**Background**

A consumer toy brand wants a radio-controlled tumbling stunt car for children from six years, made under contract. Its trick is that the front wheels, as a pair, twist right round the length of the car. It also rears up and drives on standing on its tail end. Children use it indoors, crash it often and expect it to carry on.

**Goals**

- Drive forwards and backwards at 0.6 m/s or more on a level floor.
- Twist the front pair endlessly in both directions, one turn in at most 0.6 s with the front off the floor. The car must also steer.
- Rear up on ordinary indoor floors and keep driving in that pose.
- Play for 20 minutes on a charge.
- Coloured lights in the cockpit, lights at the wheels, and tunes.
- Obey the handset from 8 m.

**Constraints**

- 200,000 cars a year.
- At most 190 mm long, 170 mm wide and 160 mm high with the front wheels level, to suit the gift box. At most 450 g with its battery.
- A built-in 3.6 V rechargeable supply, charged through the USB micro-B lead in the box. It may be left plugged in overnight.
- The handset is given: two functions at 27.145 MHz.
- Toy safety: any part a child can grip withstands a 90 N pull for 10 seconds. The car survives five drops from 850 mm. The battery opens only with a tool, and the fastener stays with its cover.
- Dry rooms, with dust and hair on the floor.
- The maker is a general toy factory with die casting, blow moulding, stamping, wire forming, turning, injection moulding, painting and electronics assembly. The usual suppliers of motors, fasteners, cells and components are nearby.

---

**What the tricks ask of the layout**

Three movements matter: driving, twisting the front pair, and standing on the tail. I carry 350 g as the nominal mass, but the pieces add up to nearer 400 g, so I calculate with 400 g. I estimate the centre of mass at 29.5 mm ahead of the rear axle and 45 mm above the floor.

Tyres of 72 mm on a 94 mm wheelbase give a length of 166 mm. One motor drives the rear axle. A second turns a carrier that holds the front axle, whose wheels run free. Driving the front wheels too would take power through a joint that never stops turning, so only the rear wheels are driven.

**One tilted axis for twisting and steering**

Steering knuckles would need a third drive inside the turning carrier. Instead, the roll axis rises 20 degrees to the rear. A roll of 30 degrees then swings the front axle by atan(tan 30° × sin 20°) = 11 degrees, so the twist also steers.

A level axis loses for a second reason. With the carrier upright, the raised tyre would reach nearly 36 mm behind the front axle at a height of 89 mm, where the canopy starts at 31 mm. The tilt carries that wheel 20 mm forward.

No spring centres the carrier. The driver rolls it back.

**Standing on the tail**

A tail carries two free rollers of 25 mm, 96 mm above the rear axle. They land after the car has turned about 100 degrees. The centre of mass is then 29.5 × 0.18 + 9 × 0.98 = 14 mm behind the rear axle, so the car rests there.

A plain skid would be simpler. The tail carries about 0.6 N, so at a friction of 0.5 a skid drags with 0.3 N. The drive pushes with only 0.027 N m / 36 mm = 0.75 N at its rated load, so I use rollers.

The pose shapes the rear end. The battery box passes the floor by about 2.5 mm on the way, and the shell stands about 3.7 mm clear.

**Getting the nose up**

Lifting the nose with the car held takes 0.4 kg × 9.81 × 29.5 mm = 0.116 N m. At the 450 g limit it takes 0.130 N m.

The 130-size motor stalls at 3.6 V / 2.33 ohm = 1.55 A, which gives 3.7 mN m. Three stages, 9:36, 10:36 and 12:38, make 45.6:1. At 90% a stage the axle gets 0.123 N m. A change from reverse to forward gives about 0.15 N m, an estimate, and that is the move that rears the car.

A faster 36:1 train would leave 0.097 N m at stall and about 0.12 N m in a reversal, with nothing to spare. With 45.6:1 the axle turns at 185 rpm at the rated load, which is 0.70 m/s.

The floor must grip as well. The friction has to exceed 29.5 / 45 = 0.66.

**A roll drive that survives a fall**

With the front on the floor, the carrier must lift 1.23 N at a tyre edge 74 mm out, or 0.091 N m. The second motor, through 9:39, 10:39 and 10:39, gives 0.178 N m at stall, but only 0.04 N m at the 0.5 A that its fuse holds. Lifting the nose draws 0.091 / (65.9 × 0.73 × 0.00276) + 0.2 = 0.9 A, so it has to be brief. With the wheels in the air the carrier turns at 128 rpm or more.

A blow comes back the same way. The output gear's teeth bear an estimated 0.57 N m, which is only 7.7 N at the tyre's edge, twice the car's weight. A rigid train would break.

A spring clutch therefore slips at 21 to 27 mN m, where the motor gives at most 19. It sits on the main shaft, because at the output it would have to hold about fifteen times the torque. Up to 0.51 N m still reaches the output gear. Both margins are only about a tenth and rest on estimates, so the slip torque must be measured, and the spring changed if either fails.

**Wheels, axles and bearings**

Solid tyres would weigh over 300 g for four and break the mass limit. Mine are hollow TPU with a 1.4 mm wall, stretched over stepped seats on ABS hubs and held by five hooks.

The front axle is 2.5 mm steel with a central collar between the carrier halves. Its knurled ends are pressed 12 mm into the hubs. The rear axle is 3 mm, with a hexagon sleeve pressed on each end. The rear hubs slide on these and are screwed, so the axle can go into its gearbox first.

The axles and the carrier's neck turn slowly, so plain bores are enough. The gearboxes are PA6 and the gears acetal, both greased.

**Making 200,000 of them**

At this volume the plastic pieces are injection moulded. The tub opens upward and the shell downward, so most features lie in the direction of the tool. Axle slots and nose lamp seats run out to the tub's rim for the same reason. Tub, shell, cabin and carrier are ABS. The canopy, light ball and tail are polycarbonate.

Axles, roller pin and main shaft are cold headed, which upsets the collars that three of them have without wasting steel, then knurled under each pressed piece. The maker has no cold heading, so these come from a fastener supplier. Motors, pins, screws, plugs and cells are bought.

**Supply, radio and leads**

Both motors at the 0.5 A their fuses hold, plus lamps and speaker, draw about 1.3 A. Twenty minutes need 0.43 Ah. Three AA nickel cells give 3.6 V and 0.6 Ah.

The main switch gives the pack either to the receiver or, through a diode and a resistor, to the USB socket. A low-drop current limiter must replace the resistor and hold the charge to 55 mA, or 0.09 C. A full pack at 1.45 V a cell leaves it and the diode only 5.0 − 3 × 1.45 = 0.65 V. With 0.3 V lost in the diode, the resistor has 0.35 V, but 0.6 V from a supply at 5.25 V, and the charge rises to 55 × 0.6 / 0.35 = 94 mA.

A motor held stalled heats the resistors of its bridge until the fuse trips. The bridge keeps the current under 2 A, which puts at most 2² × 0.33 = 1.3 W into the 0.33 ohm resistor that measures it, so that one must be rated for 2 W. The others must be rated to bear a full pack's 4.35 V for good.

Each kind of load has its own plug family or pole count, so a speaker can't be put on a motor socket. The wheel lamps sit on the chassis and shine into the wheels, so no lead crosses a joint. The aerial is a stiff wire standing in the clear tail.

**Assembly and service**

Both gearboxes are closed as units and screwed into the tub, after the speaker and switch board. The receiver slides into slots and everything plugs in. The battery goes in from below, behind a door on two tabs with a captive screw.

The shell, already carrying canopy, cabin and tail, is lowered over the aerial and held by four screws from below. The wheels come last. Rear wheels unscrew. Front wheels are pressed on for good.

**Check against the brief**

- Speed: met, 0.70 m/s at rated load and 3.6 V, against 0.6 m/s.
- Twist: met, 0.47 s a turn or less in the air, against 0.6 s. It is slower while it lifts the nose.
- Steering: met for short moves, by the tilted axis. Lifting a front wheel draws more than the fuse holds, so a long curve may trip it. That stays open: the fuse's trip time at 0.9 A must be worked out, and a timed cut-out must take its place if a curve lasts longer. A carrier left far over stays there.
- Rearing: missed on slick floors, where the tyres spin. It needs a friction of about 0.7 to 0.8 and a reversal, not just full throttle. All four tyres must get a softer grade, which may wear faster; with more grip at the rear alone, the car would run straight on in a turn. Tests must show that it then rears on smooth floors, and that the softer tyres neither slip on their hubs nor come off at 90 N. Once up it keeps driving forwards. The centre of mass is then 63 mm up, so a start in reverse with more than 3.92 N × 14 / 63 = 0.9 N brings the nose down again.
- Play time: met by estimate, 0.6 Ah / 1.3 A = 28 minutes, against 20.
- Lights and tunes: met, with three cockpit LEDs, one at each wheel and a melody chip, except that the cockpit's colours must still be specified.
- Range of 8 m: to be tested.
- Volume: not shown. The processes suit 200,000 cars a year, but mould cavities, cycle times and assembly hours must be worked out.
- Size: met, 166 × 151 × 145 mm, against 190 × 170 × 160 mm.
- Mass: about 400 g by estimate, as modelled. The stronger mouldings bring it nearer to 450 g, so the finished car must be weighed.
- Supply and overnight charging: the supply is met, with 3 × 1.2 V = 3.6 V and a micro-B socket. Overnight charging is missed as modelled: the resistor lets up to 94 mA, or 0.16 C, into a full pack, and such cells usually bear 0.1 C, or 60 mA. The limiter's 55 mA must therefore hold within 5 mA. About a third of so slow a charge is lost, so an empty pack needs 1.5 × 0.6 Ah / 55 mA = 16 hours, longer than a night.
- Handset: to be tested, with the receiver tuned to 27.145 MHz.
- 90 N pull: missed by estimate, and to be tested. Taken as a lasting load, the front hub is estimated to hold only 87 N. A pull on a roller may overload the shell from 60 N, and the tub from 26 N if the car is clamped by its underside. All three mouldings must be strengthened until their sums pass 90 N with a margin, which uses some of the 50 g left below the mass limit.
- Five drops: to be tested.
- Battery access: met, with a screwed door and a captive screw, whose 2.6 mm thread can't slip back through the door's 2.2 mm hole.
- Dust and hair: to be tested. The gearboxes are closed, but no bore has a seal, and hair can wind round the axles.

Two more weak spots remain. Bridge resistors that bear a lasting stall take more room on the receiver board, which its layout must prove. Several mouldings have sharp inside corners and steep shut-offs that the first samples must prove.

To the buyer: the model that follows doesn't yet contain five changes: the stronger mouldings, the softer tyres, the charge limiter, the ratings of the bridge resistors and the colours of the cockpit's LEDs. All must be in before any car is sold: the tyres because the car has to rear up on ordinary floors, the colours because the brief asks for them, and the rest for safety.

design.py (build123d, millimetres) builds the pieces and their assembly, and ends with product, the parts list, where each made piece names the folder of its shop programs. Its other words: bodies: what moves as one, the first standing still; joins: how the copies of a body hold; joints: a tree, each at 0 in the pose drawn; holds_by: the pair that keeps a setting, or hand, or load; stops: copies that meet at the end of a range; couples: gears, screws, belts and cables; rolls: how it runs on the floor; rocks: how it rocks; springs: their two ends; cables: drawn only; order: each copy with the way it comes from, and how far; show: about six seconds of the product at work; along: threaded on before the wire is fixed; yearly: how many are made in a year; spec: the ratings, loads, sizes and flows of such a product; drives: what moves each axis. Part 1 of 3:

FILE: design.py
"""Radio-controlled tumbling stunt car. The nose points to -y and the front axle lies at y = 0."""

import functools
import math

from build123d import *


# ---- Axes
TYRE_R, TYRE_W, HALF_TRACK, WHEELBASE = 36, 32, 58.3, 94
AXLE_Z = TYRE_R
ROLL_TILT = 20  # the roll axis rises to the rear, so that the carrier steers and its wheels clear the canopy
ROLLER_Y, ROLLER_Z = 100, 132
ROLL_FRAME = Location((0, 0, AXLE_Z), (ROLL_TILT, 0, 0))  # y runs back along the roll axis
DRIVE_FRAME = Plane((0, WHEELBASE, AXLE_Z), x_dir=(0, 1, 0), z_dir=(1, 0, 0)).location  # z runs along the rear axle

# ---- Mouldings and fastenings
WALL, DRAFT, FINE_DRAFT, LEAD_IN = 1.5, 1, 0.6, 0.3
RUN, PRESS, END_PLAY, GRIP = 0.2, 0.06, 0.25, 9  # on a diameter: running clearance, interference; along a shaft: play, length of a knurled seat
ABS_PRESS = 0.035  # less in ABS, which would crack; every pressed shaft is knurled
SCREW = dict(d=2.6, length=8, head=4.9, high=2.2, pilot=2.1, clear=2.9, boss=5.5)
SMALL_SCREW = dict(d=2.2, length=6.5, head=4.2, high=1.8, pilot=1.75, clear=2.5, boss=4.6)
CAPTIVE_SCREW = dict(SCREW, length=14, pitch=1.17, neck=(1.9, 7.5), clear=2.2)  # the door's: its neck turns in a hole that is smaller than its thread
TOWER_D, TOWER_BORE = 8, 5.3  # sunk screw seats

# ---- Wheels
TYRE_WALL, TYRE_FULL, SIDEWALL_R, TREAD_DEPTH, TREAD_COUNT = 1.4, 0.72, 23.5, 0.6, 10
SWEPT_GROOVE = [(2.6, -17), (5.2, -3), (11.2, 12), (13, 3), (7.6, -8)]  # tip, inner edge, heel, outer corner, outer edge
CENTRE_GROOVE = (1.3, 9.4)  # half its width and length
NOTCH_R, NOTCH, NOTCH_PITCH = 29.4, (3.8, 0.85), 3.2  # paired notches on the shoulders
RIM_R, RIM_BORE_R, RIM_T, HUB_WALL = 24.2, 20.8, 1.1, 1.3
SEAT_R, BEAD_STRETCH = (23, 18.8), 0.4  # the tyre's inner and outer bead seats; its beads are stretched over them, and drive by friction
SNAP_BEAD, HOOK_ANGLE, SPOKES, SPOKE_Z, HUB_RIM_Z, HUB_WINDOW_ANGLE = 0.8, 36, 5, 13, -13, 44
SPOKE_ROOT_R, SPOKE_RIB = 5.5, (1.1, 14, 5)  # the rib behind a spoke: thickness, depth at the boss and at the barrel
HUB_BOSS_X, FRONT_BOSS_D, REAR_BOSS_D = 39.8, 5.4, 9
CORE_TIP_D = 1.4  # the long core pin of the front hub is held at its tip, through the seat's floor
FRONT_AXLE_D, FRONT_AXLE_L, FRONT_GRIP, AXLE_COLLAR = 2.5, 134, 12, (5.4, 1.2)  # it runs on to the ribs of the spokes
REAR_AXLE_D, REAR_AXLE_L, GEAR_SEAT = 3, 102, (3.5, 4.5)  # the gear's seat is thicker than the knurls that the gear passes on its way
GEAR_BORE_END = REAR_AXLE_D + 0.25  # it passes over a sleeve's knurl
SLEEVE_AF, SLEEVE_X = 6, (37, 57)

# ---- Carrier, in the roll frame
BALL_R, BALL_Y, BARREL_R, BARREL_END, BAND_Y, CARRIER_WALL = 15, -5.5, 14.4, 10.6, (-0.6, 1.4), 1.7
ARM_ROOT, ARM_END = (11, -2.5, 8.6), (37.3, 0, 7)  # x, y, radius
STUD_D, BALL_STUD, ARM_STUD = 10.4, (0, -11.5, 19), (31.6, -6.8, 7.2)  # x, y, height
ARM_RIB, OVAL, OVAL_Y, RIVET = (10, -3, 11.5, 7.5), (7.5, 4), 5.4, (10.2, 6.4, 2.2)
NECK_D, NECK_WALL, NECK_FILLET, NECK_END, FLANGE_D, STUB_AF, SPIGOT = 16, 2.4, 1, 23, 19.4, 11, 1

# ---- Gears: module 0.5, 20 degrees
MODULE, SHIFT, BACKLASH, FACE, THRUST_HUB, SHAFT_D = 0.5, 0.3, 0.1, 2.5, 0.4, 2
WHEEL_GAP = 1.4  # between wheels that overlap: end play and rocking take 1.1 of it at most
MOTOR_TEETH, PINION_TEETH, PINION_L, PINION_GAP, OUTPUT_FACE = 9, 10, 5, 1.9, 4
ROLL_TEETH, ROLL_FACE = 39, 6  # 9:39, 10:39, 10:39
DRIVE_TEETH, LAST_PINION_TEETH, AXLE_TEETH = 36, 12, 38  # 9:36, 10:36, 12:38
MOTOR_D, MOTOR_FLAT, MOTOR_L, MOTOR_NOSE, MOTOR_TAIL, MOTOR_SHAFT_L = 20, 15, 25, (6, 1.6), (10, 2), 9.5  # 130 can
TERMINAL_Y, TERMINAL_L = 7.3, 4.5

# ---- Roll gearbox, in the roll frame
ROLL_CENTRES, ROLL_MOTOR_X = (MODULE * (ROLL_TEETH + teeth) / 2 for teeth in (PINION_TEETH, MOTOR_TEETH))
STUB_END, STUB_BEARING = NECK_END + ROLL_FACE + 0.2, 2.5
COLLAR_R, COLLAR_Y = 15.5, (11, 13.6)
BOX_HALF, BOX_H, BOX_FRONT, ROLL_MOTOR_Y = 24.2, 12, 14.8, 40
BOX_REAR = ROLL_MOTOR_Y + MOTOR_L + 0.1 + WALL
NECK_RIB_Y, LAY_SHAFT = (20, 22.4), (18.2, 20)  # the shaft's front end and length
LAY_GEAR_Y = NECK_END + ROLL_FACE + WHEEL_GAP + FACE
LAY_PINION_L = LAY_GEAR_Y - FACE - NECK_RIB_Y[1] - 0.3
LID_SCREWS = [(-19, 19.6), (19, 19.6), (13, 52)]
LUG_X, LUG_Y, LUG_T, LUG_TOP = 28.7, (25, 46), 2, 6

# ---- Slip clutch on the main shaft: a spring holds the main gear on the four sloped dogs of its pinion
MAIN_GEAR_Y, MAIN_FACE, MAIN_HUB = LAY_GEAR_Y + WHEEL_GAP, 2.7, (4.7, 7.2)  # the hub's diameter, and its end from the gear's front face
DOG_FLANGE, DOGS, DOG_H, DOG_TIP, DOG_ROOT_R = (8, 1), 4, 0.6, 0.6, 2
CLUTCH_Y = MAIN_GEAR_Y + DOG_FLANGE[1]
SPRING_D, SPRING_WIRE, SPRING_COILS, SPRING_L, SPRING_FREE = 4.6, 0.5, 9, 14, 17.7  # 1 N/mm: 3.8 N seated, 4.4 N on the dogs' tips
SPRING_Y = MAIN_GEAR_Y + MAIN_HUB[1]
MAIN_SHAFT_D, MAIN_SHAFT_Y = 2.5, (25.6, 60)

# ---- Drive gearbox, in the drive frame
SHAFT_2 = (0, MODULE * (AXLE_TEETH + LAST_PINION_TEETH) / 2)
SHAFT_1 = (0, SHAFT_2[1] + MODULE * (DRIVE_TEETH + PINION_TEETH) / 2)
MOTOR_CENTRES, MOTOR_DIP = MODULE * (DRIVE_TEETH + MOTOR_TEETH) / 2, 15  # the motor lies ahead of the first shaft and so many degrees below it
DRIVE_MOTOR = (-MOTOR_CENTRES * math.cos(math.radians(MOTOR_DIP)), SHAFT_1[1] - MOTOR_CENTRES * math.sin(math.radians(MOTOR_DIP)))
LOBES = [(at, MODULE * teeth / 2 + 0.8) for at, teeth in (((0, 0), AXLE_TEETH), (SHAFT_2, DRIVE_TEETH), (SHAFT_1, DRIVE_TEETH))]
CASE_WALL, AXLE_TUBE, GEAR_1_Z, DRIVE_SHAFT_Z = 1.4, (6.6, -22), 2.6, -1.7
GEAR_2_Z, AXLE_GEAR_Z = (GEAR_1_Z + k * (FACE + WHEEL_GAP) for k in (1, 2))
GEAR_1_PINION_L, GEAR_2_PINION_L = (WHEEL_GAP + face + 0.5 for face in (FACE, OUTPUT_FACE))
CHAMBER_H = GEAR_2_Z + FACE + GEAR_2_PINION_L + 0.3
AXLE_STOP_Z = CHAMBER_H - END_PLAY - AXLE_COLLAR[1]  # the face of the axle's collar that the gear is pressed against
COVER_SCREWS = [(11, -6.6), (-11.4, 6), (-7.6, 33.8)]
FOOT_OFFSET, FOOT_Z, FOOT_T, FOOT_W = 7.5, (-7, 21.8), 2, 7

# ---- Tub
FLOOR_Z, RIM_Z, NOSE_Y, TRAY_HALF, NOSE_R, WELL_HALF = 24, 55, 12.9, 33.1, 4.8, 26
TRAY_Z = -LUG_T - WALL
REAR_HALF, REAR_Y, TUB_REAR_Z, ARCH_R = 35.4, (62, 119.5), 65.9, 39.5
BAY_HALF, BAY_Y, BAY_Z = 33, (62.5, 110.3), 6.8
BATTERY, BATTERY_PLAY, PAD_T, PAD_R = (52, 44, 14.7), 0.4, 1.5, 3  # three IEC HR6 cells of the largest size, side by side, with their tabs and sleeve
BATTERY_X = WALL - BAY_HALF + BATTERY_PLAY + BATTERY[0] / 2
DOOR_SCREW_Y, DOOR_CUP, DOOR_SWING, TAB_X, TAB_W = 57.9, 3.8, 8, 14, 9
PACK_STOPS = (67, 104.2)  # two ribs beside the pack
SHELL_SCREWS = [(s * x, y, z) for x, y, z in ((28.8, 33.5, RIM_Z), (30.6, 114.7, 62)) for s in (-1, 1)]
NOSE_LED, REAR_LED_Z, LED_D = (14.4, 52), 47, 3
SLOT_W, SIDE_FOOT = 11.6, (29.3, 40)
SPEAKER_AT, SPEAKER_D, SPEAKER_H = (-7.5, 44), 27, 4.6

# ---- Switch board: it lies over the floor, and its switch and sockets reach down through it
SWITCH_BOARD, SWITCH_BOARD_Z, SWITCH_SCREWS = [(3, 37.5), (23.2, 37.5), (23.2, 65.5), (32.2, 65.5), (32.2, 81.5), (18, 81.5), (3, 66.5)], 31, [(7, 61), (19.4, 48.6), (19, 76)]
SWITCH_AT, SWITCH_BODY, SWITCH_KNOB, SWITCH_PITCH, SWITCH_TRAVEL = (14.5, 42), (12.7, 6.7, 6.5), (3.8, 5), 4.7, 2.4
USB_AT, USB_BODY = (16, 55), (7.5, 2.5, 7)
PACK_HEADER_AT, SUPPLY_PADS = (26.7, 75.6), ((16.5, 68.5), (20.5, 68.5))
VH_W, VH_PITCH, VH_DEPTH, VH_WAFER, VH_MATED, VH_LATCH = 7.9, 3.96, (-2, 4.8), 3.2, 16.5, -5.7  # JST VH, two poles

# ---- Receiver and aerial
BOARD, BOARD_Y, BOARD_T, BOARD_SLOT_H = (51, 34), 115.4, 1.2, 14
SOCKET_X, SOCKET_ROW, SUPPLY_AT = (-21.7, -14.5, -7.8, -0.85, 6.1, 13.05), 10.6, (21, 2.4)  # six sockets and a VH header
SOCKET_KINDS = (("PicoBlade", 3), ("PicoBlade", 4), ("PicoBlade", 2), ("PH", 2), ("PH", 2), ("PicoBlade", 3))  # series and poles: right lamps, cabin lamps, speaker, both motors, left lamps
SOCKET_PITCH, LEAD_EXIT = {"PH": 2, "PicoBlade": 1.25}, {"PH": (7.6, 2.5), "PicoBlade": (5.3, 1.7)}  # leads leave a plug so far from the socket's pins, and so high
PICO_DEPTH, PICO_H, PICO_END, PICO_WALL, PICO_ENTRY, PICO_KEY = (-1.05, 4.45), 3.4, 1.5, 0.5, 3.1, 0.6  # Molex PicoBlade; its body ends so far beyond the outer pins
AERIAL_PAD, AERIAL_HOLE = (-22.6, 2.4), 0.85
AERIAL_D, AERIAL_BEND_R, AERIAL_LEGS, AERIAL_LEAN = 0.6, 3, (12, 25, 54), (30, 11)  # it leaves the board, leans in under the tail and rises in it

# ---- Shell; rows are y, half width, shoulder height, top height, fullness
SHELL_WALL, RIB_T, SHELL_BASE, SKIRT_Z, SHELL_REAR_Z = 1.8, 1.1, 42, 48, 66
HULL = [(2.9, 4, 48, 52, 0.7), (3.3, 5, 52, 58, 0.7), (4.8, 7, 55, 65, 0.72), (8, 11, 57, 71, 0.76), (14, 17, 58, 74.8, 0.82), (22, 23, 60, 78, 0.88), (32, 27, 64, 80.5, 0.92),
        (45, 30, 68, 85, 0.94), (60, 31.5, 73, 92, 0.94), (77, 31.5, 79, 99.5, 0.94), (91, 29.5, 78, 95.5, 0.92), (106, 26, 72, 89, 0.88), (116, 23, 66, 84, 0.85), (119, 22, 58, 70, 0.85)]
WINGS = [(37, 31, 46, 52, 0.8), (39, 34, 52, 64, 0.8), (46, 38, 57, 72, 0.82), (56, 41.5, 63, 80, 0.8), (66, 43.5, 68, 89, 0.77), (78, 44, 70, 94.5, 0.74), (93, 43.5, 70, 91, 0.74),
         (109, 42, 67, 84, 0.8), (117, 41, 65, 79.5, 0.9), (120.2, 40.5, 62, 72, 0.95), (121.2, 40, 56, 62, 0.95)]  # the rear end clears the floor in a wheelie
BUMPER = [(4, 24, 48, 53, 1), (4.4, 27, 51, 57, 1), (6, 30.5, 52, 59.3, 1), (10, 33.3, 53, 61, 1), (15, 34.2, 53, 62, 1), (21, 34.2, 53, 61.5, 1), (26, 33.6, 52, 59, 1), (31, 31, 48, 53, 1)]
WING_RIBS, WING_RIB_L, WING_RIB_H = (64, 71, 78), 5.5, 1.8
POD_PLAN = [(24.6, 4.4), (31, 10.5), (33.4, 19), (36, 29), (38, 36), (38.4, 50), (14, 50), (14.6, 14)]
POD_FACE, POD_TOP, POD_CREST, POD_REAR = (5, 60.8), (23, 71.4), (38, 73), (50, 65)  # y, z of the lamp face and the roof behind it
LAMP = [(24.5, 7), (27.8, 10.4), (29.8, 15), (29.8, 19), (27.6, 22), (23, 19.6), (18.3, 14.4)]
PUPIL, PUPIL_SIZE, POD_LINES, RELIEF = (27.2, 17.4), (2, 1.4), (30.5, 33.5), 0.6
STEP = (30, 42.2, 42.5, 62, 61)  # x from, to, y from, to, top
V_BAND = [(4.2, 1), (5.4, 4.6), (8, 8.4), (16.2, 19.6), (13, 21.4), (4.7, 8.6)]
LOUVRES = [(11, 4.2), (13.6, 5.6), (16.2, 7)]  # y, half width
SCOOP = [(34.4, 47.6), (37.4, 52), (38.6, 58), (34.2, 63), (33.8, 56.5), (32.8, 52.5), (31.4, 49)]

# ---- Canopy, cabin and tail; canopy rows are z, front y, half width
CABIN_Y, CABIN_Z, CANOPY_GAP, CANOPY_WALL = 65.5, 74, 0.4, 1.4
DECK_Z = CABIN_Z + WALL
CANOPY = [(DECK_Z, 24.2, 25.6), (82, 26.5, 25.4), (89, 31, 25), (96, 38, 23.8), (102, 44.5, 21)]
CROWN_H, CROWN_FACETS = 9.2, 18
CROWN_BLEND = 60  # degrees from upright: inside, a cone carries the wall on into the crown
WINDSCREEN = [(-17, 33), (-14, 41), (0, 39.5), (14, 41), (17, 33)]
EAR_R, EAR_ANGLES, EAR_W, EAR_T, CABIN_LEG = 30.6, (4, 45, 135, 176), 7, 1.2, (21.3, 50)
LIGHT_BALL_R, LIGHT_BALL_H, BALL_FACETS = 17, 11, 14
SURROUND_R, SURROUND_TOP, FLUTES, SURROUND_PEGS = 20.2, (84, 93), 17, (10, 90, 170)
SEAT_AT, SEAT_W, SEAT_TOP, CONSOLE, HUMP = (15.2, 43.5), 6.8, 85, (8, 34, 45, 83), (10.5, 37.5, 5.2)
LAMP_BOARD, LAMP_BOARD_Z, LAMP_SCREWS, CABIN_LEDS = (27, 24), 71.2, (9.3, 3.3), [(-6.5, -6), (6.5, -6), (0, 6.5)]
LAMP_PADS = [(-2, 10.2), (2, 10.2)]
TAIL = [(74, 13.5, 95, 115.3), (104, 12.2, 95.4, 110), (115, 10.2, 95.6, 107.3), (117.5, 8.3, 95.7, 106.7), (ROLLER_Z, 6.2, 95.9, 104.1)]  # z, half width, front, rear
TAIL_WALL, TAIL_SHOULDER, TAIL_FOOT, TAIL_SCREWS = 1.6, 2.2, 2.7, [(17.5, 98), (17.5, 110.5)]  # foot and screws
ROLLER_R, ROLLER_X, ROLLER_BOSS_X, PIN_D, PIN_L = 12.5, (9.4, 21.8), 7.1, 2, 38.4  # the rollers are pressed on until the pin bottoms in them
ROLLER_RIBS, ROLLER_RIB = 6, (1.1, 6)  # thickness and depth

CUT, KEEP = Mode.SUBTRACT, Mode.INTERSECT


# ================================================================ features
def slope(degrees):
    return math.tan(math.radians(degrees))


def polar(r, degrees, about=(0, 0)):
    return about[0] + r * math.cos(math.radians(degrees)), about[1] + r * math.sin(math.radians(degrees))


def both(points):
    """Points and their mirror images across x = 0."""
    return [(s * p[0], *p[1:]) for p in points for s in (-1, 1)]


def outline(points, r=0, smooth=False):
    """A sketch through points, with corners of radius r, or as one closed curve."""
    if sum(a[0] * b[1] - b[0] * a[1] for a, b in zip(points, [*points[1:], points[0]])) < 0:
        points = points[::-1]
    with BuildSketch() as sketch:
        with BuildLine():
            Spline(*points, periodic=True) if smooth else Polyline(*points, close=True)
        make_face()
        if r:
            fillet(sketch.vertices(), r)
    return sketch.face()


def rectangle(x0, x1, y0, y1, r=0):
    return outline([(x0, y0), (x1, y0), (x1, y1), (x0, y1)], r)


def oval(x_radius, y_radius, at=(0, 0)):
    with BuildSketch() as sketch:
        with Locations(at):
            Ellipse(x_radius, y_radius)
    return sketch.face()


def prism(face, root, tip, draft=0):
    """A sketch extruded from the height root to the height tip, narrowing by its draft."""
    solid = Solid.extrude(face.translate((0, 0, root)), (0, 0, tip - root))
    sides = solid.faces().filter_by(lambda f: abs(f.normal_at().Z) < 0.5)
    return solid.draft(sides, Plane((0, 0, root), z_dir=(0, 0, tip - root)), draft) if draft else solid


def block(x0, x1, y0, y1, root, tip, r=0, draft=0, level=None):
    """A drafted block. Its sizes hold at the root, or at the height level."""
    more = 0 if level is None else abs(level - root) * slope(draft)
    return prism(rectangle(min(x0, x1) - more, max(x0, x1) + more, y0 - more, y1 + more, r and r + more), root, tip, draft)


def post(at, d, root, tip, draft=FINE_DRAFT):
    """A round boss or core pin along z, d across at its tip."""
    place, high = Plane((at[0], at[1], root), z_dir=(0, 0, math.copysign(1, tip - root))), abs(tip - root)
    return Solid.make_cone(d / 2 + high * slope(draft), d / 2, high, place) if draft else Solid.make_cylinder(d / 2, high, place)


def turned(profile, at=(0, 0)):
    """A profile of (radius, z) revolved about z."""
    return Solid.revolve(Plane.XZ * outline(profile), 360, Axis.Z).translate((at[0], at[1], 0))


def bore(at, d, mouth, end):
    """A parallel hole with a lead-in at its mouth."""
    return turned([(0, mouth), (d / 2 + LEAD_IN, mouth), (d / 2, mouth + math.copysign(LEAD_IN, end - mouth)), (d / 2, end), (0, end)], at)


def seat(at, d, mouth, end, grip):
    """A hole that is parallel over the last length grip, and drafted from there to its mouth."""
    way = math.copysign(1, end - mouth)
    r = d / 2 + (abs(end - mouth) - grip) * slope(FINE_DRAFT)
    return turned([(0, mouth), (r + LEAD_IN, mouth), (r, mouth + way * LEAD_IN), (d / 2, end - way * grip), (d / 2, end), (0, end)], at)


def pilot(at, screw, mouth, end):
    """The drafted hole for a tapping screw, to size at half the screw's length."""
    r = screw["pilot"] / 2 + screw["length"] / 2 * slope(FINE_DRAFT)
    return turned([(0, mouth), (r + LEAD_IN, mouth), (r, mouth + math.copysign(LEAD_IN, end - mouth)), (r - abs(end - mouth) * slope(FINE_DRAFT), end), (0, end)], at)


def rod_y(x, d, y0, y1, z=0):
    return Solid.make_cylinder(d / 2, y1 - y0, Plane((x, y0, z), z_dir=(0, 1, 0)))


def rod_x(y, z, d, x0, x1):
    return Solid.make_cylinder(d / 2, abs(x1 - x0), Plane((min(x0, x1), y, z), z_dir=(1, 0, 0)))


def side_view(points, half=60):
    """A profile of (y, z) extruded right across the car."""
    return Solid.extrude(Plane.YZ.offset(-half) * outline(points), (2 * half, 0, 0))


def hexagon(across_flats):
    return outline([polar(across_flats / math.sqrt(3), 60 * k) for k in range(6)])


def mirrored(*solids):
    return [*solids, *(s.mirror(Plane.YZ) for s in solids)]


def around(solid, count, start=0):
    return [solid.rotate(Axis.Z, start + 360 * k / count) for k in range(count)]


def dome(at, d, top):
    """A stud with a round head, standing on z = 0."""
    r = d / 2
    with BuildPart() as stud:
        with BuildSketch(Plane.XZ):
            with BuildLine():
                Polyline((0, top), (0, 0), (r + (top - r) * slope(DRAFT), 0), (r, top - r))
                RadiusArc((r, top - r), (0, top), -r)
            make_face()
        revolve(axis=Axis.Z)
    return stud.solid().translate((at[0], at[1], 0))


def facets(r, high, count, rings, relief):
    """A dome of diamond points on a base of radius r; the largest stand out by relief."""
    ball = (r * r + high * high) / (2 * high)
    reach, centre = math.asin(min(r / ball, 1)), Vector(0, 0, high - ball)
    levels = [[centre + (*polar(ball * math.sin(angle), 360 * (i + k / 2) / count), ball * math.cos(angle)) for i in range(count)] for k in range(rings) for angle in [reach * (1 - k / rings)]]
    sides, base = [], []
    for k, ring in enumerate(levels):
        for i in range(count):
            left, right = ring[i - 1], ring[i]
            point = (left + right) / 2
            out = point - centre
            point += (out if k else Vector(out.X, out.Y)).normalized() * relief * (1 - k / rings) ** 0.7 * (1 if k else 0.4)
            corners = [levels[k + 1][i - 1] if k < rings - 1 else Vector(0, 0, high), *([levels[k - 1][i]] if k else [])]
            sides += [[side, point, corner] for side in (left, right) for corner in corners]
            base += [] if k else [point, right]
    return Solid(Shell([Face(Wire.make_polygon(corners)) for corners in (base, *sides)])).fix()


def cap(r, high):
    """A spherical cap standing on z = 0."""
    ball = (r * r + high * high) / (2 * high)
    return Solid.make_sphere(ball, angle1=math.degrees(math.asin(1 - high / ball))).translate((0, 0, high - ball))


# ================================================================ shell
def between(rows, count):
    """Rows at even steps on curves that pass through the given ones and never overshoot them."""
    steps = [math.hypot(b[0] - a[0], max(abs(b[1] - a[1]), abs(b[3] - a[3]))) for a, b in zip(rows, rows[1:])]
    rates = [[(v - u) / h for u, v in zip(a, b)] for a, b, h in zip(rows, rows[1:], steps)]
    ways = [rates[0], *([2 * p * q / (p + q) if p * q > 0 else 0 for p, q in zip(a, b)] for a, b in zip(rates, rates[1:])), rates[-1]]
    out = []
    for i in range(count):
        s, k = i * sum(steps) / (count - 1), 0
        while k < len(steps) - 1 and s > steps[k]:
            s, k = s - steps[k], k + 1
        t, h = s / steps[k], steps[k]
        out.append([(1 + 2 * t) * (1 - t) ** 2 * a + t * (1 - t) ** 2 * h * p + t * t * (3 - 2 * t) * b + t * t * (t - 1) * h * q for a, b, p, q in zip(rows[k], rows[k + 1], ways[k], ways[k + 1])])
    return out


def row_at(rows, y):
    a, b = next(((a, b) for a, b in zip(rows, rows[1:]) if y <= b[0]), rows[-2:])
    return [u + (v - u) * (y - a[0]) / (b[0] - a[0]) for u, v in zip(a, b)]


def arch(y, half, shoulder, top, full, base=SHELL_BASE):
    """A section across the car: drafted sides up to the shoulder, and a crown that is an ellipse at a fullness of 0.55 and nearly square at 1."""
    lean, rise, edges = slope(2), top - shoulder, []
    foot = half + lean * (shoulder - base)
    for s in (1, -1):
        edges += [Edge.make_line((s * foot, y, base), (s * half, y, shoulder)),
                  Edge.make_bezier((s * half, y, shoulder), (s * (half - lean * full * rise), y, shoulder + full * rise), (s * full * (half - lean * rise), y, top), (0, y, top))]
    return Wire([*edges[:2], edges[3].reversed(), edges[2].reversed(), Edge.make_line((-foot, y, base), (foot, y, base))])


def lofted(rows, inset=0, count=26):
    """The body through rows, or the one that lies inset below its surface."""
    rows, inner = between(rows, count), []
    for k, (y, half, shoulder, top, full) in enumerate(rows):
        a, b = rows[max(k - 1, 0)], rows[min(k + 1, count - 1)]
        climb, spread = math.atan2(b[3] - a[3], b[0] - a[0]), math.atan2(b[1] - a[1], b[0] - a[0])
        shift = inset * math.sin(climb)
        narrower = min((inset - shift * math.sin(spread)) / math.cos(spread), inset) if inset > 0 else inset
        inner.append((y + shift, half - max(narrower, 0.6 * inset) if inset > 0 else half - inset, shoulder - inset / 2, top - inset * math.cos(climb), full))
    return Solid.make_loft([arch(*row) for row in inner])


def pod(inset=0):
    """The lamp pod and the front wing behind it."""
    (y0, z0), (y1, z1), (y2, z2), (y3, z3) = POD_FACE, POD_TOP, POD_CREST, POD_REAR
    down = inset * math.hypot(1, (z1 - z0) / (y1 - y0))
    with BuildPart() as body:
        with BuildSketch(Plane.XY.offset(SHELL_BASE)) as plan:
            add(outline(POD_PLAN))
            offset(amount=0.3 - inset, kind=Kind.INTERSECTION)
            fillet(plan.vertices().filter_by(lambda v: v.Y < y0 + 4), 3.6 - inset)
            fillet(plan.vertices().filter_by(lambda v: y0 + 4 < v.Y < y3 - 5 and v.X > POD_PLAN[0][0] + 3), 9 - inset)
        extrude(amount=z2 + 2 - SHELL_BASE, taper=DRAFT)
        with BuildSketch(Plane.YZ) as side:
            add(outline([(2 * y0 - y1, SHELL_BASE - 1), (y3 + 1, SHELL_BASE - 1), (y3 + 1, z3 - down), (y2, z2 - inset), (y1, z1 - (inset + down) / 2), (2 * y0 - y1, 2 * z0 - z1 - down)]))
            fillet(side.vertices().filter_by(lambda v: y1 - 1 < v.X < y2 + 1), 8)
        extrude(amount=60, mode=KEEP)
        if not inset:
            roof = body.faces().filter_by(lambda f: f.normal_at().Z > 0.5)
            rim = [e for e in body.edges() if sum(any(e.is_same(o) for o in f.edges()) for f in roof) == 1 and e.center().Y < y3 - 1]
            fillet(rim, 1.8)
    return body.solid()


def step(inset=0):
    """The low step of the skirt ahead of the rear wheel."""
    x0, x1, y0, y1, top = STEP
    with BuildPart() as body:
        add(block(x0, x1 - inset, y0 + inset, y1, SHELL_BASE, top - inset, 3.5 - inset, 2, level=SKIRT_Z))
        fillet(body.faces().sort_by(Axis.Z)[-1].edges(), 2 - 0.7 * inset)
    return body.solid()


@functools.cache
def shell_body(inset=0):
    return lofted(HULL, inset).fuse(lofted(WINGS, inset), lofted(BUMPER, inset, 16), *mirrored(pod(inset), step(inset)))


def under_shell():
    """All that lies below the shell's rim: the nose's edge, the skirt and the wheel arch."""
    rim = side_view([(-30, 0), (160, 0), (160, SHELL_REAR_Z), (WHEELBASE, SHELL_REAR_Z), (WHEELBASE, SKIRT_Z), (46, SKIRT_Z), (31, RIM_Z), (-30, RIM_Z)], 80)
    return rim.fuse(rod_x(WHEELBASE, AXLE_Z, 2 * ARCH_R, -80, 80), ROLL_FRAME * rod_y(0, 2 * COLLAR_R + 4, -10, BOX_FRONT + 2))


def egg(z, front, half):
    """The canopy's outline: a half circle behind, a full half oval in front."""
    nose = [Edge.make_bezier((s * half, CABIN_Y, z), (s * half, CABIN_Y + 0.62 * (front - CABIN_Y), z), (s * 0.62 * half, front, z), (0, front, z)) for s in (1, -1)]
    return Wire([Edge.make_three_point_arc((-half, CABIN_Y, z), (0, CABIN_Y + half, z), (half, CABIN_Y, z)), nose[0], nose[1].reversed()])


def ear_places():
    return [polar(EAR_R, angle, (0, CABIN_Y)) for angle in EAR_ANGLES]


def shell_bosses():
    """x, y and the height of the foot of each screw boss."""
    return [*SHELL_SCREWS, *((x, y, DECK_Z + EAR_T) for x, y in ear_places()), *((x, y, TAIL[0][0] + TAIL_FOOT) for x, y in both(TAIL_SCREWS))]


def ceiling(x, y):
    """The height of the shell's inner face."""
    return max(p.Z for p, _ in shell_body(SHELL_WALL).find_intersection_points(Axis((x, y, 0), (0, 0, 1))))


def roof_ribs():
    """A frame of ribs round the tail leads its load to the rear screws, and a fin on each of their bosses keeps the receiver down in its slots."""
    rib = lambda x0, x1, y0, y1, foot: block(x0, x1, y0, y1, 95, foot, 0, FINE_DRAFT, level=foot)
    (x, y, seat_z), tail_x, (z, _, front, rear), half = SHELL_SCREWS[-1], TAIL_SCREWS[0][0], TAIL[0], RIB_T / 2
    inner, fin_y, front_y, rear_y = BOARD[0] / 2 - 3, BOARD_Y - BOARD_T / 2, front - 1.9, rear + 1.6
    over_foot, low = z + TAIL_FOOT + 0.5, SHELL_REAR_Z + 4
    fin = rib(inner, x - 1.8, fin_y - half, fin_y + half, FLOOR_Z + WALL + BOARD[1] + RUN) - post((x, y), TOWER_D + 0.8, 0, seat_z + 0.4)
    along = [rib(inner + 0.3, inner + 1.7, front_y - 0.3, rear_y, low + 0.3), rib(tail_x - half, tail_x + half, front_y, rear_y, over_foot)]
    outward = [rib(tail_x, inner + 1, at - half, at + half, over_foot + 0.2) for _, at in TAIL_SCREWS]
    across = [rib(-reach, reach, at - half, at + half, foot) for reach, at, foot in ((inner + 2.2, rear_y, low), (45, front_y, over_foot + 0.2))]
    return fin.fuse(fin.mirror(Plane.YZ), *across, *mirrored(*along, *outward))


def make_shell():
    with BuildPart() as shell:
        add(shell_body())
        # three ribs over each rear wing
        for y in WING_RIBS:
            rows = [(row_at(between(WINGS, 26), y + along), proud) for along, proud in ((0, 0.5), (0.7, WING_RIB_H), (WING_RIB_L - 0.5, 0.7), (WING_RIB_L, 0.3))]
            add(Solid.make_loft([arch(at, half + 0.2 + proud / 3, shoulder + proud / 2, top + proud, full) for (at, half, shoulder, top, full), proud in rows], ruled=True))
        # the raised V and the louvres of the bonnet
        louvres = [outline([(-w, y + 1), (-w + 1.4, y), (w - 1.4, y), (w, y + 1), (w, y + 2.2), (w - 1.6, y + 1.3), (1.6 - w, y + 1.3), (-w, y + 2.2)]) for y, w in LOUVRES]
        band = outline([*V_BAND, *((-x, y) for x, y in V_BAND[::-1])], 0.5)
        proud = lofted(HULL, -RELIEF)
        add([proud & prism(shape, SKIRT_Z, 85, FINE_DRAFT * (shape is band)) for shape in (band, *louvres)])
        # lamps, seams on the front wings and scoops in the rear wings
        below_pod, below_wing = pod(RELIEF), lofted(WINGS, RELIEF)
        lamp = prism(outline(LAMP, 0.8), RIM_Z + 6, 80) - below_pod
        seams = [block(28.6, 33.6, y, y + 1, 70, 80) - below_pod for y in POD_LINES]
        add(mirrored(lamp, *seams, prism(outline(SCOOP, 0.6), 64, 95) - below_wing), mode=CUT)
        add(shell_body(SHELL_WALL), mode=CUT)
        add(under_shell(), mode=CUT)
        with BuildSketch(Plane.XY.offset(RIM_Z + 6)):
            for s in (-1, 1):
                with Locations((s * PUPIL[0], PUPIL[1])):
                    Ellipse(*PUPIL_SIZE, rotation=s * -30)
        extrude(amount=12, mode=CUT)
        # openings for the canopy and the tail
        z, front, half = CANOPY[0]
        add(Solid.make_loft([egg(z + rise, front - CANOPY_GAP - rise * slope(DRAFT), half + CANOPY_GAP + rise * slope(DRAFT)) for rise in (-4, 28)]), mode=CUT)
        z, half, front, rear = TAIL[0]
        add(block(-half, half, front, rear - 0.8, 102, z + 3, 2, DRAFT, level=z + 3), mode=CUT)
        # screw bosses and ribs
        for x, y, foot in shell_bosses():
            add(post((x, y), SCREW["boss"], ceiling(x, y) + 6, foot) & shell_body(SHELL_WALL / 2))
        add(roof_ribs() & shell_body(SHELL_WALL / 2))
        add([pilot((x, y), SCREW, foot, ceiling(x, y)) for x, y, foot in shell_bosses()], mode=CUT)
    return shell.part


# ================================================================ canopy, cabin and tail
def canopy_body(inset=0):
    rows = [(z, front + inset * (1 + 0.4 * (k > 0)), half - inset * (1 + 0.2 * (k > 2))) for k, (z, front, half) in enumerate(CANOPY)]
    return Solid.make_loft([egg(*row) for row in rows])


def ear(angle, root, tip, inner):
    """A screw ear that stands out from the cabin's outline."""
    return block(inner, EAR_R + EAR_W / 2, -EAR_W / 2, EAR_W / 2, root, tip, EAR_W / 2 - 0.5).rotate(Axis.Z, angle).translate((0, CABIN_Y, 0))


def canopy_room(inset):
    top, _, r = CANOPY[-1]
    crown_r = r - 0.6 - 1.7 * inset
    sides = canopy_body(inset) & post((0, CABIN_Y), 2 * crown_r, DECK_Z, top, CROWN_BLEND)
    return sides.fuse(cap(crown_r, CROWN_H - 1.15 * inset).translate((0, CABIN_Y, top)))


def make_canopy():
    top, _, r = CANOPY[-1]
    with BuildPart() as canopy:
        add(canopy_body())
        add(post((0, CABIN_Y), 2 * r - 1.8, top, top + 0.8, 20))
        add(facets(r - 1.6, CROWN_H - 0.5, CROWN_FACETS, 5, 1.1).translate((0, CABIN_Y, top + 0.5)))
        frame = outline([*WINDSCREEN, *((0.95 * x, y - 1.1) for x, y in WINDSCREEN[::-1])])
        add(prism(frame, DECK_Z + 2, top) & canopy_body(-0.3))
        add([ear(angle, DECK_Z, DECK_Z + EAR_T, CANOPY[0][2] - 4) for angle in EAR_ANGLES])
        add(canopy_room(CANOPY_WALL), mode=CUT)
        add([post(at, SCREW["clear"], DECK_Z, DECK_Z + EAR_T, 0) for at in ear_places()], mode=CUT)
    return canopy.part


def console(inset=0):
    half, front, rear, top = CONSOLE
    with BuildPart() as body:
        add(block(inset - half, half - inset, front + inset, rear - inset, CABIN_Z, top - inset, 4.6 - inset, 7))
        fillet(body.faces().sort_by(Axis.Z)[-1].edges(), 2.4 - inset)
        x, y, r = HUMP
        add(mirrored(dome((x, y), 2 * (r - inset), r + 1.6 - inset).translate((0, 0, CABIN_Z))))
    return body.part


def lamp_screws():
    return both([(LAMP_SCREWS[0], CABIN_Y + LAMP_SCREWS[1])])


def surround_pegs():
    return [polar(SURROUND_R - 1.4, angle, (0, CABIN_Y)) for angle in SURROUND_PEGS]


def make_cabin():
    (seat_x, seat_y), ball_seat = SEAT_AT, DECK_Z + LIGHT_BALL_H - 2.6
    with BuildPart() as cabin:
        add(Solid.extrude(Face(egg(*CANOPY[0])), (0, 0, -WALL)))
        add([ear(angle, CABIN_Z, DECK_Z, CANOPY[0][2] - 4) for angle in EAR_ANGLES])
        # console with its centre strip, and two seats with rails, slats and head rests
        add(console())
        add(block(-1.6, 1.6, CONSOLE[1] - 0.4, CONSOLE[2] - 2, CABIN_Z, CONSOLE[3] + 0.4, 1.1, 3))
        x0, x1 = seat_x - SEAT_W / 2, seat_x + SEAT_W / 2
        back = block(x0, x1, seat_y, seat_y + 2, CABIN_Z, SEAT_TOP, 0, DRAFT)
        rails = [block(x, x + 1.5, seat_y - 1.2, seat_y + 1, CABIN_Z, SEAT_TOP - 0.5, 0, DRAFT) for x in (x0, x1 - 1.5)]
        slats = [block(x0 + 1, x1 - 1, seat_y - out, seat_y + 1, CABIN_Z, SEAT_TOP - down, 0, FINE_DRAFT) for out, down in ((0.3, 2), (0.8, 6))]
        head = block(seat_x - 1.8, seat_x + 1.8, seat_y + 0.25, seat_y + 1.75, SEAT_TOP - 1, SEAT_TOP + 1.5, 0, 5)
        add(mirrored(back, *rails, *slats, head))
        add(console(WALL), mode=CUT)
        # two legs pass a blow on the canopy to the lid of the roll gearbox
        x, y = CABIN_LEG
        add(mirrored(block(x - 0.7, x + 0.7, y - 2.5, y + 2.5, CABIN_Z, CABIN_Z - 10, 0, FINE_DRAFT) - ROLL_FRAME * block(0, 40, 0, 90, 0, BOX_H + 0.3)))
        # the light ball's post and locating ring, and the lamp board's bosses and windows
        add(post((0, CABIN_Y), SMALL_SCREW["boss"], DECK_Z, ball_seat))
        add(pilot((0, CABIN_Y), SMALL_SCREW, ball_seat, DECK_Z), mode=CUT)
        add(turned([(LIGHT_BALL_R - 3.5, DECK_Z), (LIGHT_BALL_R - 2.1, DECK_Z), (LIGHT_BALL_R - 2.65, DECK_Z + 1), (LIGHT_BALL_R - 3.5, DECK_Z + 1)], (0, CABIN_Y)))
        for at in lamp_screws():
            add([post(at, SMALL_SCREW["boss"], DECK_Z, DECK_Z + 3.3), post(at, SMALL_SCREW["boss"], CABIN_Z, LAMP_BOARD_Z + BOARD_T)])
            add(pilot(at, SMALL_SCREW, LAMP_BOARD_Z + BOARD_T, DECK_Z + 3.3), mode=CUT)
        add([post((x, CABIN_Y + y), 6, CABIN_Z, DECK_Z, 0) for x, y in CABIN_LEDS], mode=CUT)
        add([post(at, 2, CABIN_Z, DECK_Z, 0) for at in surround_pegs()], mode=CUT)
        add([post(at, SCREW["clear"], CABIN_Z, DECK_Z, 0) for at in ear_places()], mode=CUT)
    return cabin.part


def make_light_ball():
    foot = LIGHT_BALL_H - 2.6
    with BuildPart() as ball:
        add(facets(LIGHT_BALL_R, LIGHT_BALL_H, BALL_FACETS, 5, 0.7))
        add(cap(LIGHT_BALL_R - 1.9, LIGHT_BALL_H - 1.9), mode=CUT)
        add(post((0, 0), 7, LIGHT_BALL_H - 1.2, foot))
        add(post((0, 0), SMALL_SCREW["head"] + 0.4, LIGHT_BALL_H + 1, foot + 1.4), mode=CUT)
        add(post((0, 0), SMALL_SCREW["clear"], foot, LIGHT_BALL_H, 0), mode=CUT)
    return ball.part


def make_surround():
    """The fluted reflector behind the light ball; its foot lies on z = 0."""
    low, high = (z - DECK_Z for z in SURROUND_TOP)
    with BuildPart() as surround:
        add(turned([(SURROUND_R - 3, 0), (SURROUND_R + 1.7, 0), (SURROUND_R + 1.4, high), (SURROUND_R + 0.3, high), (SURROUND_R, 1.2), (SURROUND_R - 3, 1.2)]))
        add([post(polar(SURROUND_R + 0.3, 180 * k / (FLUTES - 1)), 1.9, 0, high) for k in range(FLUTES)])
        add(side_view([(-30, -1), (-7, -1), (-7 + low * slope(5), low), (SURROUND_R - 6, high - 0.5), (30, high - 0.5), (30, high + 1), (-30, high + 1)]), mode=CUT)
        add([turned([(0, 0), (0.95, 0), (0.95, -WALL), (0.7, -WALL - 0.5), (0, -WALL - 0.5)], (x, y - CABIN_Y)) for x, y in surround_pegs()])  # pegs
    return surround.part


def tail_body(inset=0):
    z, half, front, rear = TAIL[-1]
    rows = [rectangle(inset - h, h - inset, a + inset, b - inset, (2 - 0.85 * inset) * (k < len(TAIL) - 1) or 0.3).outer_wire().translate((0, 0, at)) for k, (at, h, a, b) in enumerate(TAIL)]
    r = (rear - front) / 2 - inset
    tip = rod_x(ROLLER_Y, z, 2 * r, -half, half) & block(inset - half, half - inset, front + inset, rear - inset, z, z + r + 1, 0.3, DRAFT)
    if not inset:
        wide = half - (r - TAIL_SHOULDER) * slope(DRAFT) + 0.1
        tip &= Solid.extrude(Plane.XZ * rectangle(-wide, wide, z - 2 * r, z + r + 0.05, TAIL_SHOULDER), (0, 2 * rear, 0))
    return Solid.make_loft(rows, ruled=True).fuse(tip)


def make_tail():
    z, half, front, rear = TAIL[0]
    reach = TAIL_SCREWS[0][0] + EAR_W / 2
    with BuildPart() as tail:
        add(tail_body())
        add(block(-reach, reach, front - 0.6, rear + 0.4, z, z + TAIL_FOOT, 3, FINE_DRAFT))
        add(tail_body(TAIL_WALL), mode=CUT)
        add([post(at, SCREW["clear"], z, z + TAIL_FOOT) for at in both(TAIL_SCREWS)], mode=CUT)
        add(rod_x(ROLLER_Y, ROLLER_Z, PIN_D + RUN, -half, half), mode=CUT)
    return tail.part


def make_roller():
    """A cup that opens toward the tail; z is the distance from the car's centre plane."""
    (inner, outer), r, well = ROLLER_X, ROLLER_R, ROLLER_R - 4.6
    with BuildPart() as roller:
        with BuildSketch(Plane.XZ) as section:
            add(outline([(0, ROLLER_BOSS_X), (2.3, ROLLER_BOSS_X), (2.45, outer - 3.2), (well + 1.1, outer - 3.2), (well + 1.3, outer - 1.4), (r - 1.55, outer - 1.4), (r - 1.3, inner), (r, inner),
                         (r - 0.2, outer), (well, outer), (well - 0.3, outer - 1.8), (2.8, outer - 1.8), (2.4, outer - 0.8), (0, outer - 0.8)]))
            fillet(section.vertices().filter_by(lambda v: v.X > r - 0.3 and v.Y > outer - 0.1), 2.2)
            fillet(section.vertices().filter_by(lambda v: abs(v.X - r + 1.55) < 0.01), 0.9)
            fillet(section.vertices().filter_by(lambda v: v.X > r - 0.01), 0.4)
        revolve(axis=Axis.Z)
        thick, deep = ROLLER_RIB
        add(around(block(1.5, r - 0.9, -thick / 2, thick / 2, outer - 2.6, outer - 3.2 - deep, 0, FINE_DRAFT).fuse(block(well + 0.6, r - 1.1, -thick / 2, thick / 2, outer - 1.2, outer - 2.6)), ROLLER_RIBS))
        add(seat((0, 0), PIN_D - ABS_PRESS, ROLLER_BOSS_X, PIN_L / 2, GRIP), mode=CUT)
    return roller.part


# ================================================================ wheels; z runs outward from the tyre's middle
def tyre_body(inset=0):
    r, half = TYRE_R - inset, TYRE_W / 2 - inset
    shoulder = Edge.make_bezier((SIDEWALL_R, half), (SIDEWALL_R + TYRE_FULL * (r - SIDEWALL_R), half), (r, TYRE_FULL * half), (r, 0))
    side = [(p.X, p.Y) for p in shoulder.positions([k / 6 for k in range(6)])]
    with BuildPart() as body:
        with BuildSketch(Plane.XZ):
            with BuildLine():
                Polyline((SIDEWALL_R, -half), (0, -half), (0, half), (SIDEWALL_R, half))
                Spline(*side, (r, 0), *((x, -z) for x, z in side[::-1]), tangents=[(1, 0), (-1, 0)])
            make_face()
        revolve(axis=Axis.Z)
    return body.solid()


def make_tyre():
    tip, inner, heel, corner, outer = SWEPT_GROOVE
    with BuildSketch() as swept:
        with BuildLine():
            ThreePointArc(tip, inner, heel)
            Line(heel, corner)
            ThreePointArc(corner, outer, tip)
        make_face()
    onto_tread = Plane((TYRE_R - 9, 0, 0), x_dir=(0, 0, 1), z_dir=(1, 0, 0))
    floor, half = tyre_body(TREAD_DEPTH), TYRE_W / 2
    groove = (onto_tread * prism(swept.face(), 0, 10)) - floor
    centre = (onto_tread * prism(oval(*CENTRE_GROOVE), 0, 10)) - floor
    notches = [(prism(oval(*NOTCH, (NOTCH_R, y)), half - 5, half + 1) - floor).rotate(Axis.Z, 180 / TREAD_COUNT - 3) for y in (-NOTCH_PITCH / 2, NOTCH_PITCH / 2)]
    side = [groove.solid(), *(n.solid() for n in notches)]
    with BuildPart() as tyre:
        add(tyre_body())
        add([copy for cutter in (centre.solid(), *side, *(s.mirror(Plane.XY) for s in side)) for copy in around(cutter, TREAD_COUNT)], mode=CUT)
        add(tyre_body(TYRE_WALL), mode=CUT)
        add([post((0, 0), 2 * (r - BEAD_STRETCH), 0, z, 0) for r, z in zip(SEAT_R, (-half, half))], mode=CUT)
    return tyre.part


def hub_windows():
    """The windows between the hub's spokes and staves, which run from its rim up to the hooks."""
    small, half = SEAT_R[1], TYRE_W / 2
    sides = [polar(r, s * HUB_WINDOW_ANGLE / 2) for r, s in ((small - 3, -1), (26, -1), (26, 1), (small - 3, 1))]
    wedge = prism(outline([(SPOKE_ROOT_R, 0), *sides], 1), HUB_RIM_Z - 2, half, DRAFT)
    return around(wedge & turned([(0, -half), (RIM_BORE_R, -half), (RIM_BORE_R - 0.15, HUB_RIM_Z), (small + SNAP_BEAD + 0.05, half), (0, half)]), SPOKES)

def hub(boss_d):
    (big, small), half, foot = SEAT_R, TYRE_W / 2, HUB_BOSS_X - HALF_TRACK
    lip, inner, barrel = half + RIM_T, small - HUB_WALL - 0.4, RIM_BORE_R - 0.4
    with BuildPart() as wheel:
        with BuildSketch(Plane.XZ) as section:
            add(outline([(0, foot), (boss_d / 2, foot), (boss_d / 2 + 0.35, SPOKE_Z), (small - HUB_WALL - 0.1, SPOKE_Z), (barrel - HUB_WALL, HUB_RIM_Z - HUB_WALL), (RIM_BORE_R, HUB_RIM_Z - HUB_WALL),
                         (RIM_BORE_R + 0.1, -lip), (RIM_R, -lip), (RIM_R, -half), (big, -half), (big, TYRE_WALL - half), (big - 0.4, HUB_RIM_Z), (barrel, HUB_RIM_Z), (small, SPOKE_Z),
                         (small - 0.06, lip), (inner + 0.1, lip), (inner, SPOKE_Z + WALL), (5.6, SPOKE_Z + WALL), (5, SPOKE_Z + WALL + 0.8), (0, SPOKE_Z + WALL + 0.8)]))
            fillet(section.vertices().filter_by(lambda v: v.X > RIM_BORE_R and v.Y < -half - 1), 0.7)
        revolve(axis=Axis.Z)
        add(hub_windows(), mode=CUT)
        thick, at_boss, at_barrel = SPOKE_RIB
        web = turned([(0, SPOKE_Z + 1), (small, SPOKE_Z + 1), (small, SPOKE_Z - at_barrel), (0, SPOKE_Z - at_boss)])
        add(around(block(2, small - 0.6, -thick / 2, thick / 2, SPOKE_Z + 0.5, SPOKE_Z - at_boss, 0, FINE_DRAFT, level=SPOKE_Z - at_barrel) & web, SPOKES, 180 / SPOKES))
        # over each window a hook keeps the tyre on
        hook = Plane.XZ * outline([(small - 0.5, half), (small + SNAP_BEAD, half), (small + SNAP_BEAD, half + 0.4), (small - 0.06, lip), (small - 0.5, lip)])
        add(around(Solid.revolve(hook, HOOK_ANGLE, Axis.Z), SPOKES, -HOOK_ANGLE / 2))
    return wheel.solid()


def make_front_hub():
    """The axle's knurl passes freely down the boss, and grips in a parallel seat between the spokes' ribs."""
    foot, floor = HUB_BOSS_X - HALF_TRACK, FRONT_AXLE_L / 2 - HALF_TRACK
    with BuildPart() as wheel:
        add(hub(FRONT_BOSS_D))
        add([post((0, 0), FRONT_AXLE_D + RUN, foot, floor - FRONT_GRIP), post((0, 0), FRONT_AXLE_D - ABS_PRESS, foot, floor, 0)], mode=CUT)
        add([post((0, 0), FRONT_BOSS_D - 2.4, TYRE_W / 2, floor + WALL), post((0, 0), CORE_TIP_D, floor, floor + WALL, 0)], mode=CUT)
    return wheel.part


def make_rear_hub():
    """It slides on the sleeve's hexagon, and a screw holds it there."""
    foot, (root, floor) = HUB_BOSS_X - HALF_TRACK, (x - HALF_TRACK for x in SLEEVE_X)
    with BuildPart() as wheel:
        add(hub(REAR_BOSS_D))
        add([prism(hexagon(SLEEVE_AF + RUN / 2), root, floor, FINE_DRAFT), prism(hexagon(SLEEVE_AF + 0.6), foot, foot + 0.6, 30)], mode=CUT)
        add([post((0, 0), REAR_BOSS_D - 2.8, TYRE_W / 2, floor + WALL), bore((0, 0), SMALL_SCREW["clear"] + 0.1, floor, floor + WALL)], mode=CUT)
    return wheel.part


def make_sleeve():
    """Pressed on the axle's knurl as far as the step in its bore; the wheel's screw enters its outer end."""
    length, step_z = SLEEVE_X[1] - SLEEVE_X[0], REAR_AXLE_L / 2 - SLEEVE_X[0]
    with BuildPart() as sleeve:
        add(prism(hexagon(SLEEVE_AF), 0, length, FINE_DRAFT))
        add(turned([(0, 0), (SLEEVE_AF, 0), (SLEEVE_AF, length - 3.6), (SLEEVE_AF / 2 - 0.6, length), (0, length)]), mode=KEEP)
        add([seat((0, 0), REAR_AXLE_D - PRESS, 0, step_z, GRIP), post((0, 0), SMALL_SCREW["pilot"], step_z, length, 0)], mode=CUT)
    return sleeve.part


def wire_profile(start, *steps):
    """Half the section of a shaft from z = start on; each step is a diameter and where it ends. The knurl that is rolled under each pressed piece is left undrawn"""
    corners = [(d / 2, z) for (d, end), begin in zip(steps, (start, *(z for _, z in steps))) for z in (begin, end)]
    (r0, z0), *middle, (r1, z1) = corners
    return [(0, z0), (r0 - LEAD_IN, z0), (r0, z0 + LEAD_IN), *middle, (r1, z1 - LEAD_IN), (r1 - LEAD_IN, z1), (0, z1)]


def front_axle_profile():
    end, (collar_d, collar_t) = FRONT_AXLE_L / 2, AXLE_COLLAR
    return wire_profile(-end, (FRONT_AXLE_D, -collar_t / 2), (collar_d, collar_t / 2), (FRONT_AXLE_D, end))


def rear_axle_profile():
    end, (collar_d, collar_t), (seat_d, seat_l) = REAR_AXLE_L / 2, AXLE_COLLAR, GEAR_SEAT
    profile = wire_profile(-end, (REAR_AXLE_D, AXLE_STOP_Z - seat_l), (seat_d, AXLE_STOP_Z), (collar_d, AXLE_STOP_Z + collar_t), (REAR_AXLE_D, end))
    profile[3] = (REAR_AXLE_D / 2, AXLE_STOP_Z - seat_l - 2 * LEAD_IN)  # a cone leads the gear on to its seat
    return profile


def main_shaft_profile():
    """The pinion stops on its shoulder, and the clutch spring bears on its collar."""
    (start, end), (collar_d, collar_t) = MAIN_SHAFT_Y, AXLE_COLLAR
    return wire_profile(start, (SHAFT_D, CLUTCH_Y), (MAIN_SHAFT_D, SPRING_Y + SPRING_L), (collar_d, SPRING_Y + SPRING_L + collar_t), (MAIN_SHAFT_D, end))


def roller_pin_profile():
    return wire_profile(-PIN_L / 2, (PIN_D, PIN_L / 2))


def axle(profile):
    with BuildPart() as shaft:
        with BuildSketch(Plane.XZ):
            add(outline(profile))
        revolve(axis=Axis.Z)
    return shaft.part


def make_front_axle():
    return axle(front_axle_profile())


def make_rear_axle():
    return axle(rear_axle_profile())


def make_main_shaft():
    return axle(main_shaft_profile())


def make_roller_pin():
    return axle(roller_pin_profile())


# ================================================================ carrier; each half stands on its parting face, z = 0
def about_roll_axis(sketch):
    """The upper half of a sketch of (radius, y) revolved about y."""
    return Solid.revolve(sketch, 180, Axis((0, 0, 0), (0, -1, 0)))


def half_round(r, y0, y1):
    """Half a disc on the roll axis, its faces drafted."""
    return rod_y(0, 2 * r, y0, y1) & block(-r - 1, r + 1, y0, y1, 0, r + 1, 0, FINE_DRAFT)


def arm(inset=0, end=0):
    (x0, y0, r0), x1 = ARM_ROOT, ARM_END[0]
    ends = [Wire([Edge.make_three_point_arc((x, y - r + inset, 0), (x, y, r - inset), (x, y + r - inset, 0)), Edge.make_line((x, y + r - inset, 0), (x, y - r + inset, 0))]) for x, y, r in ((x0 - 4, y0, r0 + 0.4), ARM_END)]
    return Solid.make_loft(ends, ruled=True) & block(0, x1 - end, -20, 20, 0, 12, 0, DRAFT)


def carrier_ball(inset=0):
    r, barrel = BALL_R - inset, BARREL_R - inset
    with BuildSketch() as section:
        with BuildLine():
            RadiusArc((0, BALL_Y - r), (r, BALL_Y), -r)
            Polyline((r, BALL_Y), (barrel, BARREL_END), (0, BARREL_END), (0, BALL_Y - r))
        make_face()
    return about_roll_axis(section.face()) & block(-20, 20, -30, BARREL_END - inset, 0, 20, 0, FINE_DRAFT)


def neck():
    """It leaves the barrel in a fillet."""
    r, start = NECK_D / 2, BARREL_END - 0.2
    with BuildSketch() as section:
        add(outline([(0, start - 1), (r + 2, start - 1), (r + 2, start), (r, start), (r, NECK_END), (0, NECK_END)]))
        fillet(section.vertices().filter_by(lambda v: abs(v.X - r) + abs(v.Y - start) < 0.01), NECK_FILLET + 0.2)
    return about_roll_axis(section.face()) & block(-r - 3, r + 3, 0, NECK_END, 0, r + 3, 0, FINE_DRAFT)


def neck_room(more=0):
    """The hollow of the neck and of the hexagon."""
    return [half_round(NECK_D / 2 - NECK_WALL + more, 0, NECK_END - 2 + more), half_round(STUB_AF / 2 - NECK_WALL + more, 0, STUB_END - STUB_BEARING + more)]


def carrier_studs():
    return [BALL_STUD, *both([ARM_STUD])]


@functools.cache
def carrier_half():
    x, y, reach, half = ARM_RIB
    with BuildSketch() as bow:
        with Locations((x, y)):
            Ellipse(reach, half)
            Ellipse(reach - 1.4, half - 1.4, mode=CUT)
    rib = prism(bow.face(), 0, 12) & arm(-1.2)
    with BuildPart() as body:
        add([carrier_ball(), *mirrored(arm(), rib), half_round(BALL_R + 0.2, *BAND_Y)])
        add([dome(at, STUD_D, top) for *at, top in carrier_studs()])
        add(post(BALL_STUD[:2], STUD_D + 3, 0, BALL_R + 1) & carrier_ball(-0.4))
        add(mirrored(dome(RIVET[:2], RIVET[2], 11.4)))
        with BuildSketch(Plane.XY.offset(BARREL_R - 1), mode=Mode.PRIVATE) as recess:
            with Locations((0, OVAL_Y)):
                SlotOverall(*OVAL)
        add(prism(recess.face(), BARREL_R - 2, BALL_R + 1) - carrier_ball(0.6), mode=CUT)
        # neck, thrust flange and the hexagon for the output gear
        add([neck(), half_round(FLANGE_D / 2, COLLAR_Y[1] + END_PLAY, COLLAR_Y[1] + 2.2)])
        add((Plane.XZ * prism(hexagon(STUB_AF), -NECK_END + 1, -STUB_END)) & block(-9, 9, 0, STUB_END, 0, 9, 0, FINE_DRAFT))
        add([carrier_ball(CARRIER_WALL), *mirrored(arm(CARRIER_WALL, 2.5)), *neck_room()], mode=CUT)
        add([rod_x(0, 0, FRONT_AXLE_D + RUN, -HALF_TRACK, HALF_TRACK), rod_y(0, SHAFT_D + RUN, NECK_END, STUB_END)], mode=CUT)
        # a rib on each side of the axle, notched for its thrust collar
        near, notch = FRONT_AXLE_D / 2 + RUN, AXLE_COLLAR[1] / 2 + END_PLAY
        add([block(-7, 7, y, y + 1.1, BALL_R, 0, 0, FINE_DRAFT, level=0) & carrier_ball(CARRIER_WALL / 2) for y in (near, -near - 1.1)])
        add(block(-notch, notch, -4, 4, 0, AXLE_COLLAR[0] / 2, 0, FINE_DRAFT), mode=CUT)
        # two ribs carry the neck's wall on into the ball
        x = NECK_D / 2 - NECK_WALL + 0.2
        add(mirrored(block(x, x + 1.1, near + 0.4, BARREL_END - 1, BALL_R, 0, 0, FINE_DRAFT, level=0) & carrier_ball(CARRIER_WALL / 2)))
    return body.solid()


def make_carrier_top():
    with BuildPart() as top:
        add(carrier_half())
        for x, y, high in carrier_studs():
            add(post((x, y), STUD_D - 3.2, 0, high - 3.6, DRAFT), mode=CUT)
            add(post((x, y), SMALL_SCREW["boss"] - 0.2, high - 3, -SPIGOT))
            add(pilot((x, y), SMALL_SCREW, -SPIGOT, high - 1.5), mode=CUT)
    return top.part


def make_carrier_bottom():
    with BuildPart() as bottom:
        add(carrier_half())
        for x, y, high in carrier_studs():
            add(post((x, y), TOWER_D - 0.6, high - 2, 0))
            add([post((x, y), SMALL_SCREW["boss"], 0, SPIGOT, 8), post((x, y), SMALL_SCREW["head"] + 0.4, high + 1, SPIGOT + WALL), post((x, y), SMALL_SCREW["clear"], 0, high, 0)], mode=CUT)
    return bottom.part
